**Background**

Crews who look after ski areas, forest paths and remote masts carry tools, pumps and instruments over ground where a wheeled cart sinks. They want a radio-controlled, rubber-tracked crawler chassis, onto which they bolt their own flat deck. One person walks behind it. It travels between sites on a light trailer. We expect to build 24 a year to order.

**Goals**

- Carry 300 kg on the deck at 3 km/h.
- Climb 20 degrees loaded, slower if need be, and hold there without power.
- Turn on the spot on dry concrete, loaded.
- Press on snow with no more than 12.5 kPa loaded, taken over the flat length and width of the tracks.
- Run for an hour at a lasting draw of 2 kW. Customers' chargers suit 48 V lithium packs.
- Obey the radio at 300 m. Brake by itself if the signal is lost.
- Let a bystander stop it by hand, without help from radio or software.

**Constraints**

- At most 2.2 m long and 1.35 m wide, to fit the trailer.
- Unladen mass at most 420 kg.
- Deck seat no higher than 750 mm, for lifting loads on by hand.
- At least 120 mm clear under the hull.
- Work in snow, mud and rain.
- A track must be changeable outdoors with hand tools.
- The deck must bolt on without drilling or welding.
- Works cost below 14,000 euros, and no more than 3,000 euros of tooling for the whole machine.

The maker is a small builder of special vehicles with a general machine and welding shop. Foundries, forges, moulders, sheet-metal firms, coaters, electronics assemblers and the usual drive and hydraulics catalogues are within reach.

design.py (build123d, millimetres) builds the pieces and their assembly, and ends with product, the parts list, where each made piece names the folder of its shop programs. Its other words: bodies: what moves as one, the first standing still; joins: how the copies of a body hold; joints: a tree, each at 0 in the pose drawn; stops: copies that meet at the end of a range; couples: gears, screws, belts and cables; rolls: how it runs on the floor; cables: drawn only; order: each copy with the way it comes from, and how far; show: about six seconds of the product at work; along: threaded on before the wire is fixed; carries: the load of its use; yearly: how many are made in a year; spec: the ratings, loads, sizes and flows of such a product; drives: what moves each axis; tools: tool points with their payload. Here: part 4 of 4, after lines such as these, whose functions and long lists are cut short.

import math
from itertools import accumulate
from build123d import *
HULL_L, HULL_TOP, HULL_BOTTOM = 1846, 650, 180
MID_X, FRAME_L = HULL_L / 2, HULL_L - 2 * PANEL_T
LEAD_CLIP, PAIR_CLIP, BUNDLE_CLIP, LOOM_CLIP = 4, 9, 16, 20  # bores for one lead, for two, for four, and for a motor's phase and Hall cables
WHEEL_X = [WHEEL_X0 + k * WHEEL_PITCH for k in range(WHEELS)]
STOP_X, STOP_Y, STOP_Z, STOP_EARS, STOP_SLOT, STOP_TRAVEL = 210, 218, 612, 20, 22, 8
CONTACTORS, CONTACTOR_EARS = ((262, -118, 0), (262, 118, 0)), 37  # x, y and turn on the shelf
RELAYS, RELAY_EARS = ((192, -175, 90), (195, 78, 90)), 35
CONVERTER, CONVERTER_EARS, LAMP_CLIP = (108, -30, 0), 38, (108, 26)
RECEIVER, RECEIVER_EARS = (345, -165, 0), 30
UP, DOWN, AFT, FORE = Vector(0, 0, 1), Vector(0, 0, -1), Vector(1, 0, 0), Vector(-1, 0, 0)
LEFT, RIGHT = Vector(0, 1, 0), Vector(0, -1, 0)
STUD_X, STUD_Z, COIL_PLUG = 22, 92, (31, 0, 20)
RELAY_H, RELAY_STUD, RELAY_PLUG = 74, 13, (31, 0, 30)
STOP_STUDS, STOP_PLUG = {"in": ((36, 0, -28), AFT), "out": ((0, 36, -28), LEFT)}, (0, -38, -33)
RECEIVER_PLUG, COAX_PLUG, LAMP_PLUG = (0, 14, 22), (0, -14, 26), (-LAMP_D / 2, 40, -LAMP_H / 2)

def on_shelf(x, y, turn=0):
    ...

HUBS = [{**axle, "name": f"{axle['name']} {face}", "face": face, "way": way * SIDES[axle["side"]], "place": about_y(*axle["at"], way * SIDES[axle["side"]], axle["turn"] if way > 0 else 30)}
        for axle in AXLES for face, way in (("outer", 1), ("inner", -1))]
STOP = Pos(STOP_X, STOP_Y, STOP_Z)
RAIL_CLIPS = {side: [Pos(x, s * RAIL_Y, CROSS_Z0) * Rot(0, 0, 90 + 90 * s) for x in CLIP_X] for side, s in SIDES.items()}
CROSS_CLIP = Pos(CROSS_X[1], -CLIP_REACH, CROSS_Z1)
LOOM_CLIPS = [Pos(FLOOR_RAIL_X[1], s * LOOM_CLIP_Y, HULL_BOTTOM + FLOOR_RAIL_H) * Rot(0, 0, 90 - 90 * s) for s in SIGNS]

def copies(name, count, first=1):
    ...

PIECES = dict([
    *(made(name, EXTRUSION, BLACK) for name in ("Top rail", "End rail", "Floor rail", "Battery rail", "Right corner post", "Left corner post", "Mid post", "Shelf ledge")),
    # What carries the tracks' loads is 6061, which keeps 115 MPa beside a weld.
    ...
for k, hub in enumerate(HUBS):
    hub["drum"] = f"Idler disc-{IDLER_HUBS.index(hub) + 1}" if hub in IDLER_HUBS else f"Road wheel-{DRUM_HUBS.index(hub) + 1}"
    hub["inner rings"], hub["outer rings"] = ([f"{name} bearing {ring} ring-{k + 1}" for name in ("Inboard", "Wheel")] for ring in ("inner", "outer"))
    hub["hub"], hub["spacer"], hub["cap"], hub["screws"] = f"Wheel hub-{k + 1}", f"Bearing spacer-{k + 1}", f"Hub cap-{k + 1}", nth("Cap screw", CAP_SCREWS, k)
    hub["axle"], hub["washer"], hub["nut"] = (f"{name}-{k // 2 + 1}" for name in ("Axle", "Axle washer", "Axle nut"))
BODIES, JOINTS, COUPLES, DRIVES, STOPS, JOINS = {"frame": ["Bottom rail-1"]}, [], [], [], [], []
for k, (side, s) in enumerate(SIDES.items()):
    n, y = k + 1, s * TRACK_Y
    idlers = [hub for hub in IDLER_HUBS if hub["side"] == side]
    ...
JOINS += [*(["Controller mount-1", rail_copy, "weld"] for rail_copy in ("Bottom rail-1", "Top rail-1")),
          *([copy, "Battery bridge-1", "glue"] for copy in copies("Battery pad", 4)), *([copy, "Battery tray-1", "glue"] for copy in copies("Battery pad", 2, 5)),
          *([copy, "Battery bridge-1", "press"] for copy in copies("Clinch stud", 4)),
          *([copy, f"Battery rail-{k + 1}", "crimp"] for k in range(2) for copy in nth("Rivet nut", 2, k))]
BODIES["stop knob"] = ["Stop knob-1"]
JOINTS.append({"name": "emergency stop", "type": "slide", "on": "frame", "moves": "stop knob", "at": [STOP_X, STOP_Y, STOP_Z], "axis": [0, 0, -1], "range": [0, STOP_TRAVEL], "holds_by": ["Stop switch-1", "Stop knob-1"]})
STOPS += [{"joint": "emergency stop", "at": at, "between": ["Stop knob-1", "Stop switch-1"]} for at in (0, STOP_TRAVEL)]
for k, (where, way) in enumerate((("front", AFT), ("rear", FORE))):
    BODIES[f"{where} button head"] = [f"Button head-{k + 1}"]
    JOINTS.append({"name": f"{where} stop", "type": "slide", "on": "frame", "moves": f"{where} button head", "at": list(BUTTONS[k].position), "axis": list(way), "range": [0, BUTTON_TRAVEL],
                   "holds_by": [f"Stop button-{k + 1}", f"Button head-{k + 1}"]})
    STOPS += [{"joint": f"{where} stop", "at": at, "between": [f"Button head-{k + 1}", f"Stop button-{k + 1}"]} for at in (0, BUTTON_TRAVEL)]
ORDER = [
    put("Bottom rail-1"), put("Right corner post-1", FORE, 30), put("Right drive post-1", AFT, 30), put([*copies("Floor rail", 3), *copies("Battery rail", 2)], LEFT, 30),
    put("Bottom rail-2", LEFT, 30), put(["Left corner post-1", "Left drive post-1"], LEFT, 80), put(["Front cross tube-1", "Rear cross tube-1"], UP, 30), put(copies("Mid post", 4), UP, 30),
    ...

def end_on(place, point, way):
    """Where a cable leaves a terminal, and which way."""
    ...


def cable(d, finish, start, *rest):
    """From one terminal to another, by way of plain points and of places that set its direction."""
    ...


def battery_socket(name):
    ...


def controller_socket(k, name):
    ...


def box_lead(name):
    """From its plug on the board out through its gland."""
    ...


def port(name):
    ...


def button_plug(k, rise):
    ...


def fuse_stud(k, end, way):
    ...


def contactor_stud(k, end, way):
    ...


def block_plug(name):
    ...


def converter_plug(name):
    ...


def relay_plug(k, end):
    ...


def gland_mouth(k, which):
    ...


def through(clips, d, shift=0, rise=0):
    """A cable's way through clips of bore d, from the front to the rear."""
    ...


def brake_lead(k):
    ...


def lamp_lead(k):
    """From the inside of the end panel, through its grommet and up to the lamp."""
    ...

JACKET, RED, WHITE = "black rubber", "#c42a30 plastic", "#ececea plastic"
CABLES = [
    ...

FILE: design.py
    cable(9, JACKET, fuse_stud(1, -1, RIGHT), (138, 85, 610), (160, 10, 642), (225, -50, 640), contactor_stud(0, -1, LEFT)),
    cable(9, JACKET, fuse_stud(0, -1, AFT), (222, -30, 604), (242, 40, 628), contactor_stud(1, -1, RIGHT)),
    cable(9, JACKET, contactor_stud(0, 1, AFT), (400, -125, 622), (540, -160, 585), (660, -200, 545), controller_socket(0, "plus")),
    cable(9, JACKET, contactor_stud(1, 1, AFT), (420, 100, 615), (590, 40, 545), controller_socket(1, "plus")),
    cable(9, JACKET, controller_socket(0, "minus"), (665, -200, 505), (530, -175, 455), (452, -135, 400), battery_socket("right minus")),

    cable(9, JACKET, controller_socket(1, "minus"), (600, 0, 500), (510, 10, 475), (455, 18, 405), battery_socket("left minus")),
    cable(14, JACKET, controller_socket(0, "phases"), (772, -192, 505), (870, -185, 400), (1000, -150, 280), (1130, -74, 220), *through(LOOM_CLIPS[:1], LOOM_CLIP, -3), (1345, -62, 262), (1395, -78, 420), gland_mouth(0, 0)),
    cable(14, JACKET, controller_socket(1, "phases"), (685, 12, 514), (830, 85, 496), (1000, 66, 400), (1110, 62, 245), *through(LOOM_CLIPS[1:], LOOM_CLIP, -3), (1345, 62, 262), (1395, 78, 420), gland_mouth(1, 0)),
    cable(6, JACKET, controller_socket(0, "hall"), (795, -222, 512), (880, -208, 408), (1005, -162, 288), (1132, -87, 222), *through(LOOM_CLIPS[:1], LOOM_CLIP, 7), (1322, -77, 270), (1358, -90, 430), gland_mouth(0, 1)),
    cable(6, JACKET, controller_socket(1, "hall"), (690, -38, 488), (850, 26, 496), (1010, 70, 412), (1120, 77, 252), *through(LOOM_CLIPS[1:], LOOM_CLIP, 7), (1322, 77, 270), (1358, 90, 430), gland_mouth(1, 1)),
    cable(8, WHITE, *box_lead("bus"), (392, 138, 584), (445, 150, 582), (560, 135, 530), (700, 130, 480), (765, 60, 482), (772, -130, 518), controller_socket(0, "bus in")),
    cable(4, RED, controller_socket(0, "bus out"), (760, -190, 545), (690, -95, 510), controller_socket(1, "bus in")),
    cable(7, JACKET, fuse_stud(0, -1, RIGHT), (153, -96, 587), block_plug("plus")),
    cable(4, JACKET, battery_socket("control minus"), (462, -52, 400), (450, -62, 540), (415, -66, 598), (340, -68, 603), (260, -70, 596), (200, -110, 596), (160, -142, 596), block_plug("minus")),
    cable(4, RED, block_plug("converter"), (125, -118, 596), (100, -72, 594), converter_plug("48 V")),
    cable(4, RED, *box_lead("supply"), (235, -48, 572), (175, -90, 566), (130, -76, 580), converter_plug("12 V")),
    cable(4, RED, *box_lead("stop"), (252, 64, 578), (227, 108, 580), (220, 152, 579), end_on(STOP, STOP_PLUG, RIGHT)),
    cable(4, RED, end_on(STOP, (-5, *STOP_PLUG[1:]), RIGHT), (190, 150, 565), (165, 124, 550), (110, 125, 548), (76, 134, 538), (58, 145, 516), button_plug(0, 5)),
    cable(4, RED, button_plug(0, -5), (120, 158, 482), (380, 205, 440), (490, 238, 370), (547, 261, 304), *through(RAIL_CLIPS["left"], BUNDLE_CLIP, 0, 5.8),
          (1305, 264, 250), (1376, 184, 250), (1396, 74, 266), (1408, 18, 312), *through([CROSS_CLIP], BUNDLE_CLIP, 0.4, 5.9), (1530, -8, 375), (1620, -45, 445), (1730, -105, 488), button_plug(1, 0)),
    cable(4, JACKET, block_plug("right brake"), (147, -187, 615), (168, -188, 642), relay_plug(0, -1)),
    cable(4, JACKET, block_plug("left brake"), (135, -140, 610), (150, -40, 626), (182, 40, 644), relay_plug(1, -1)),
    cable(4, JACKET, relay_plug(0, 1), (215, -168, 644), (310, -190, 615), (420, -205, 590), (470, -220, 480), (540, -258, 290), *through(RAIL_CLIPS["right"], PAIR_CLIP, -2.5), (1258, -225, 240), brake_lead(0)),
    cable(4, JACKET, relay_plug(1, 1), (212, 116, 645), (265, 172, 622), (420, 185, 590), (475, 215, 480), (545, 252, 290), *through(RAIL_CLIPS["left"], BUNDLE_CLIP, 2.7, 2.6), (1258, 225, 240), brake_lead(1)),
    cable(4, JACKET, *box_lead("right relay"), (240, -66, 562), (200, -100, 563), end_on(on_shelf(*RELAYS[0]), RELAY_PLUG, AFT)),
    cable(4, JACKET, *box_lead("left relay"), (245, 48, 566), (231, 100, 563), (214, 132, 563), end_on(on_shelf(*RELAYS[1]), RELAY_PLUG, AFT)),
    cable(4, RED, *box_lead("right contactor"), (326, -124, 565), end_on(on_shelf(*CONTACTORS[0]), COIL_PLUG, AFT)),
    cable(4, RED, *box_lead("left contactor"), (326, 124, 565), end_on(on_shelf(*CONTACTORS[1]), COIL_PLUG, AFT)),
    cable(4, JACKET, *box_lead("receiver"), (362, -132, 578), end_on(on_shelf(*RECEIVER), RECEIVER_PLUG, UP)),
    cable(4, JACKET, *box_lead("front lamp"), (240, 14, 560), (190, 40, 546), *((spot, -way) for spot, way in reversed(through([on_shelf(*LAMP_CLIP)], LEAD_CLIP))), (72, 46, 535), (54, 54, 500), *lamp_lead(0)),
    cable(4, JACKET, *box_lead("rear lamp"), (365, 150, 582), (430, 172, 580), (470, 190, 530), (492, 250, 450), (550, 270, 295), *through(RAIL_CLIPS["left"], BUNDLE_CLIP, -2.7, 2.6),
          (1300, 262, 242), (1368, 180, 242), (1388, 70, 258), (1405, 14, 303), *through([CROSS_CLIP], BUNDLE_CLIP, 2.7, 2.6), (1540, -6, 335), (1720, -45, 455), *lamp_lead(1)),
    cable(5, JACKET, end_on(on_shelf(*RECEIVER), COAX_PLUG, UP), (368, -184, 586), (425, -190, 584), (462, -205, 480), (535, -250, 285), *through(RAIL_CLIPS["right"], PAIR_CLIP, 2),
          (1290, -258, 240), (1365, -180, 238), (1388, -70, 258), (1405, -14, 303), *through([CROSS_CLIP], BUNDLE_CLIP, -2.7, 2.6), (1540, 6, 350), (1690, 70, 470), (1760, 135, 498), port("antenna")),
    cable(7, JACKET, battery_socket("charger"), (466, 95, 335), (470, 190, 280), (545, 258, 243), *through(RAIL_CLIPS["left"], BUNDLE_CLIP, 0, -3),
          (1295, 252, 234), (1358, 175, 232), (1378, 65, 250), (1398, 6, 297), *through([CROSS_CLIP], BUNDLE_CLIP, 0, -3), (1560, 10, 322), (1720, 55, 445), port("charger")),
]

CORNER_WHEELS = [hub for hub in HUBS if hub["face"] == "outer" and hub["at"][0] in (WHEEL_X[0], WHEEL_X[-1])]

product = {
    "name": "Rubber-tracked crawler chassis",
    "yearly": 24,
    "pieces": PIECES,
    "bodies": BODIES,
    "joins": JOINS,
    "joints": JOINTS,
    "stops": STOPS,
    "couples": COUPLES,
    "drives": DRIVES,
    "rolls": {"along": [1, 0, 0], "wheels": [[hub["name"], hub["drum"]] for hub in CORNER_WHEELS], "driven_by": CORNER_WHEELS[0]["name"]},
    "tools": [{"on": "Top rail-1", "at": [MID_X, 0, HULL_TOP], "payload_kg": 300}],
    "carries": [{"on": copies("Top rail", 2), "newtons": 2950}],
    "cables": CABLES,
    "order": ORDER,
    "show": [{"light": True, "seconds": 0.5}, {"move": {"right sprocket": 360, "left sprocket": 360}, "seconds": 2.5}, {"move": {"right sprocket": 0, "left sprocket": 0}, "seconds": 2.5},
             {"move": {"emergency stop": STOP_TRAVEL}, "seconds": 0.5}],
    # The 2.4 kWh battery lasts an hour at the full 2 kW, and over two in loaded running on the level.
    "spec": {"size": [1980, 1220, 660], "grams": 370000, "volts": 48, "watts": 2000, "run_hours": 1},
}
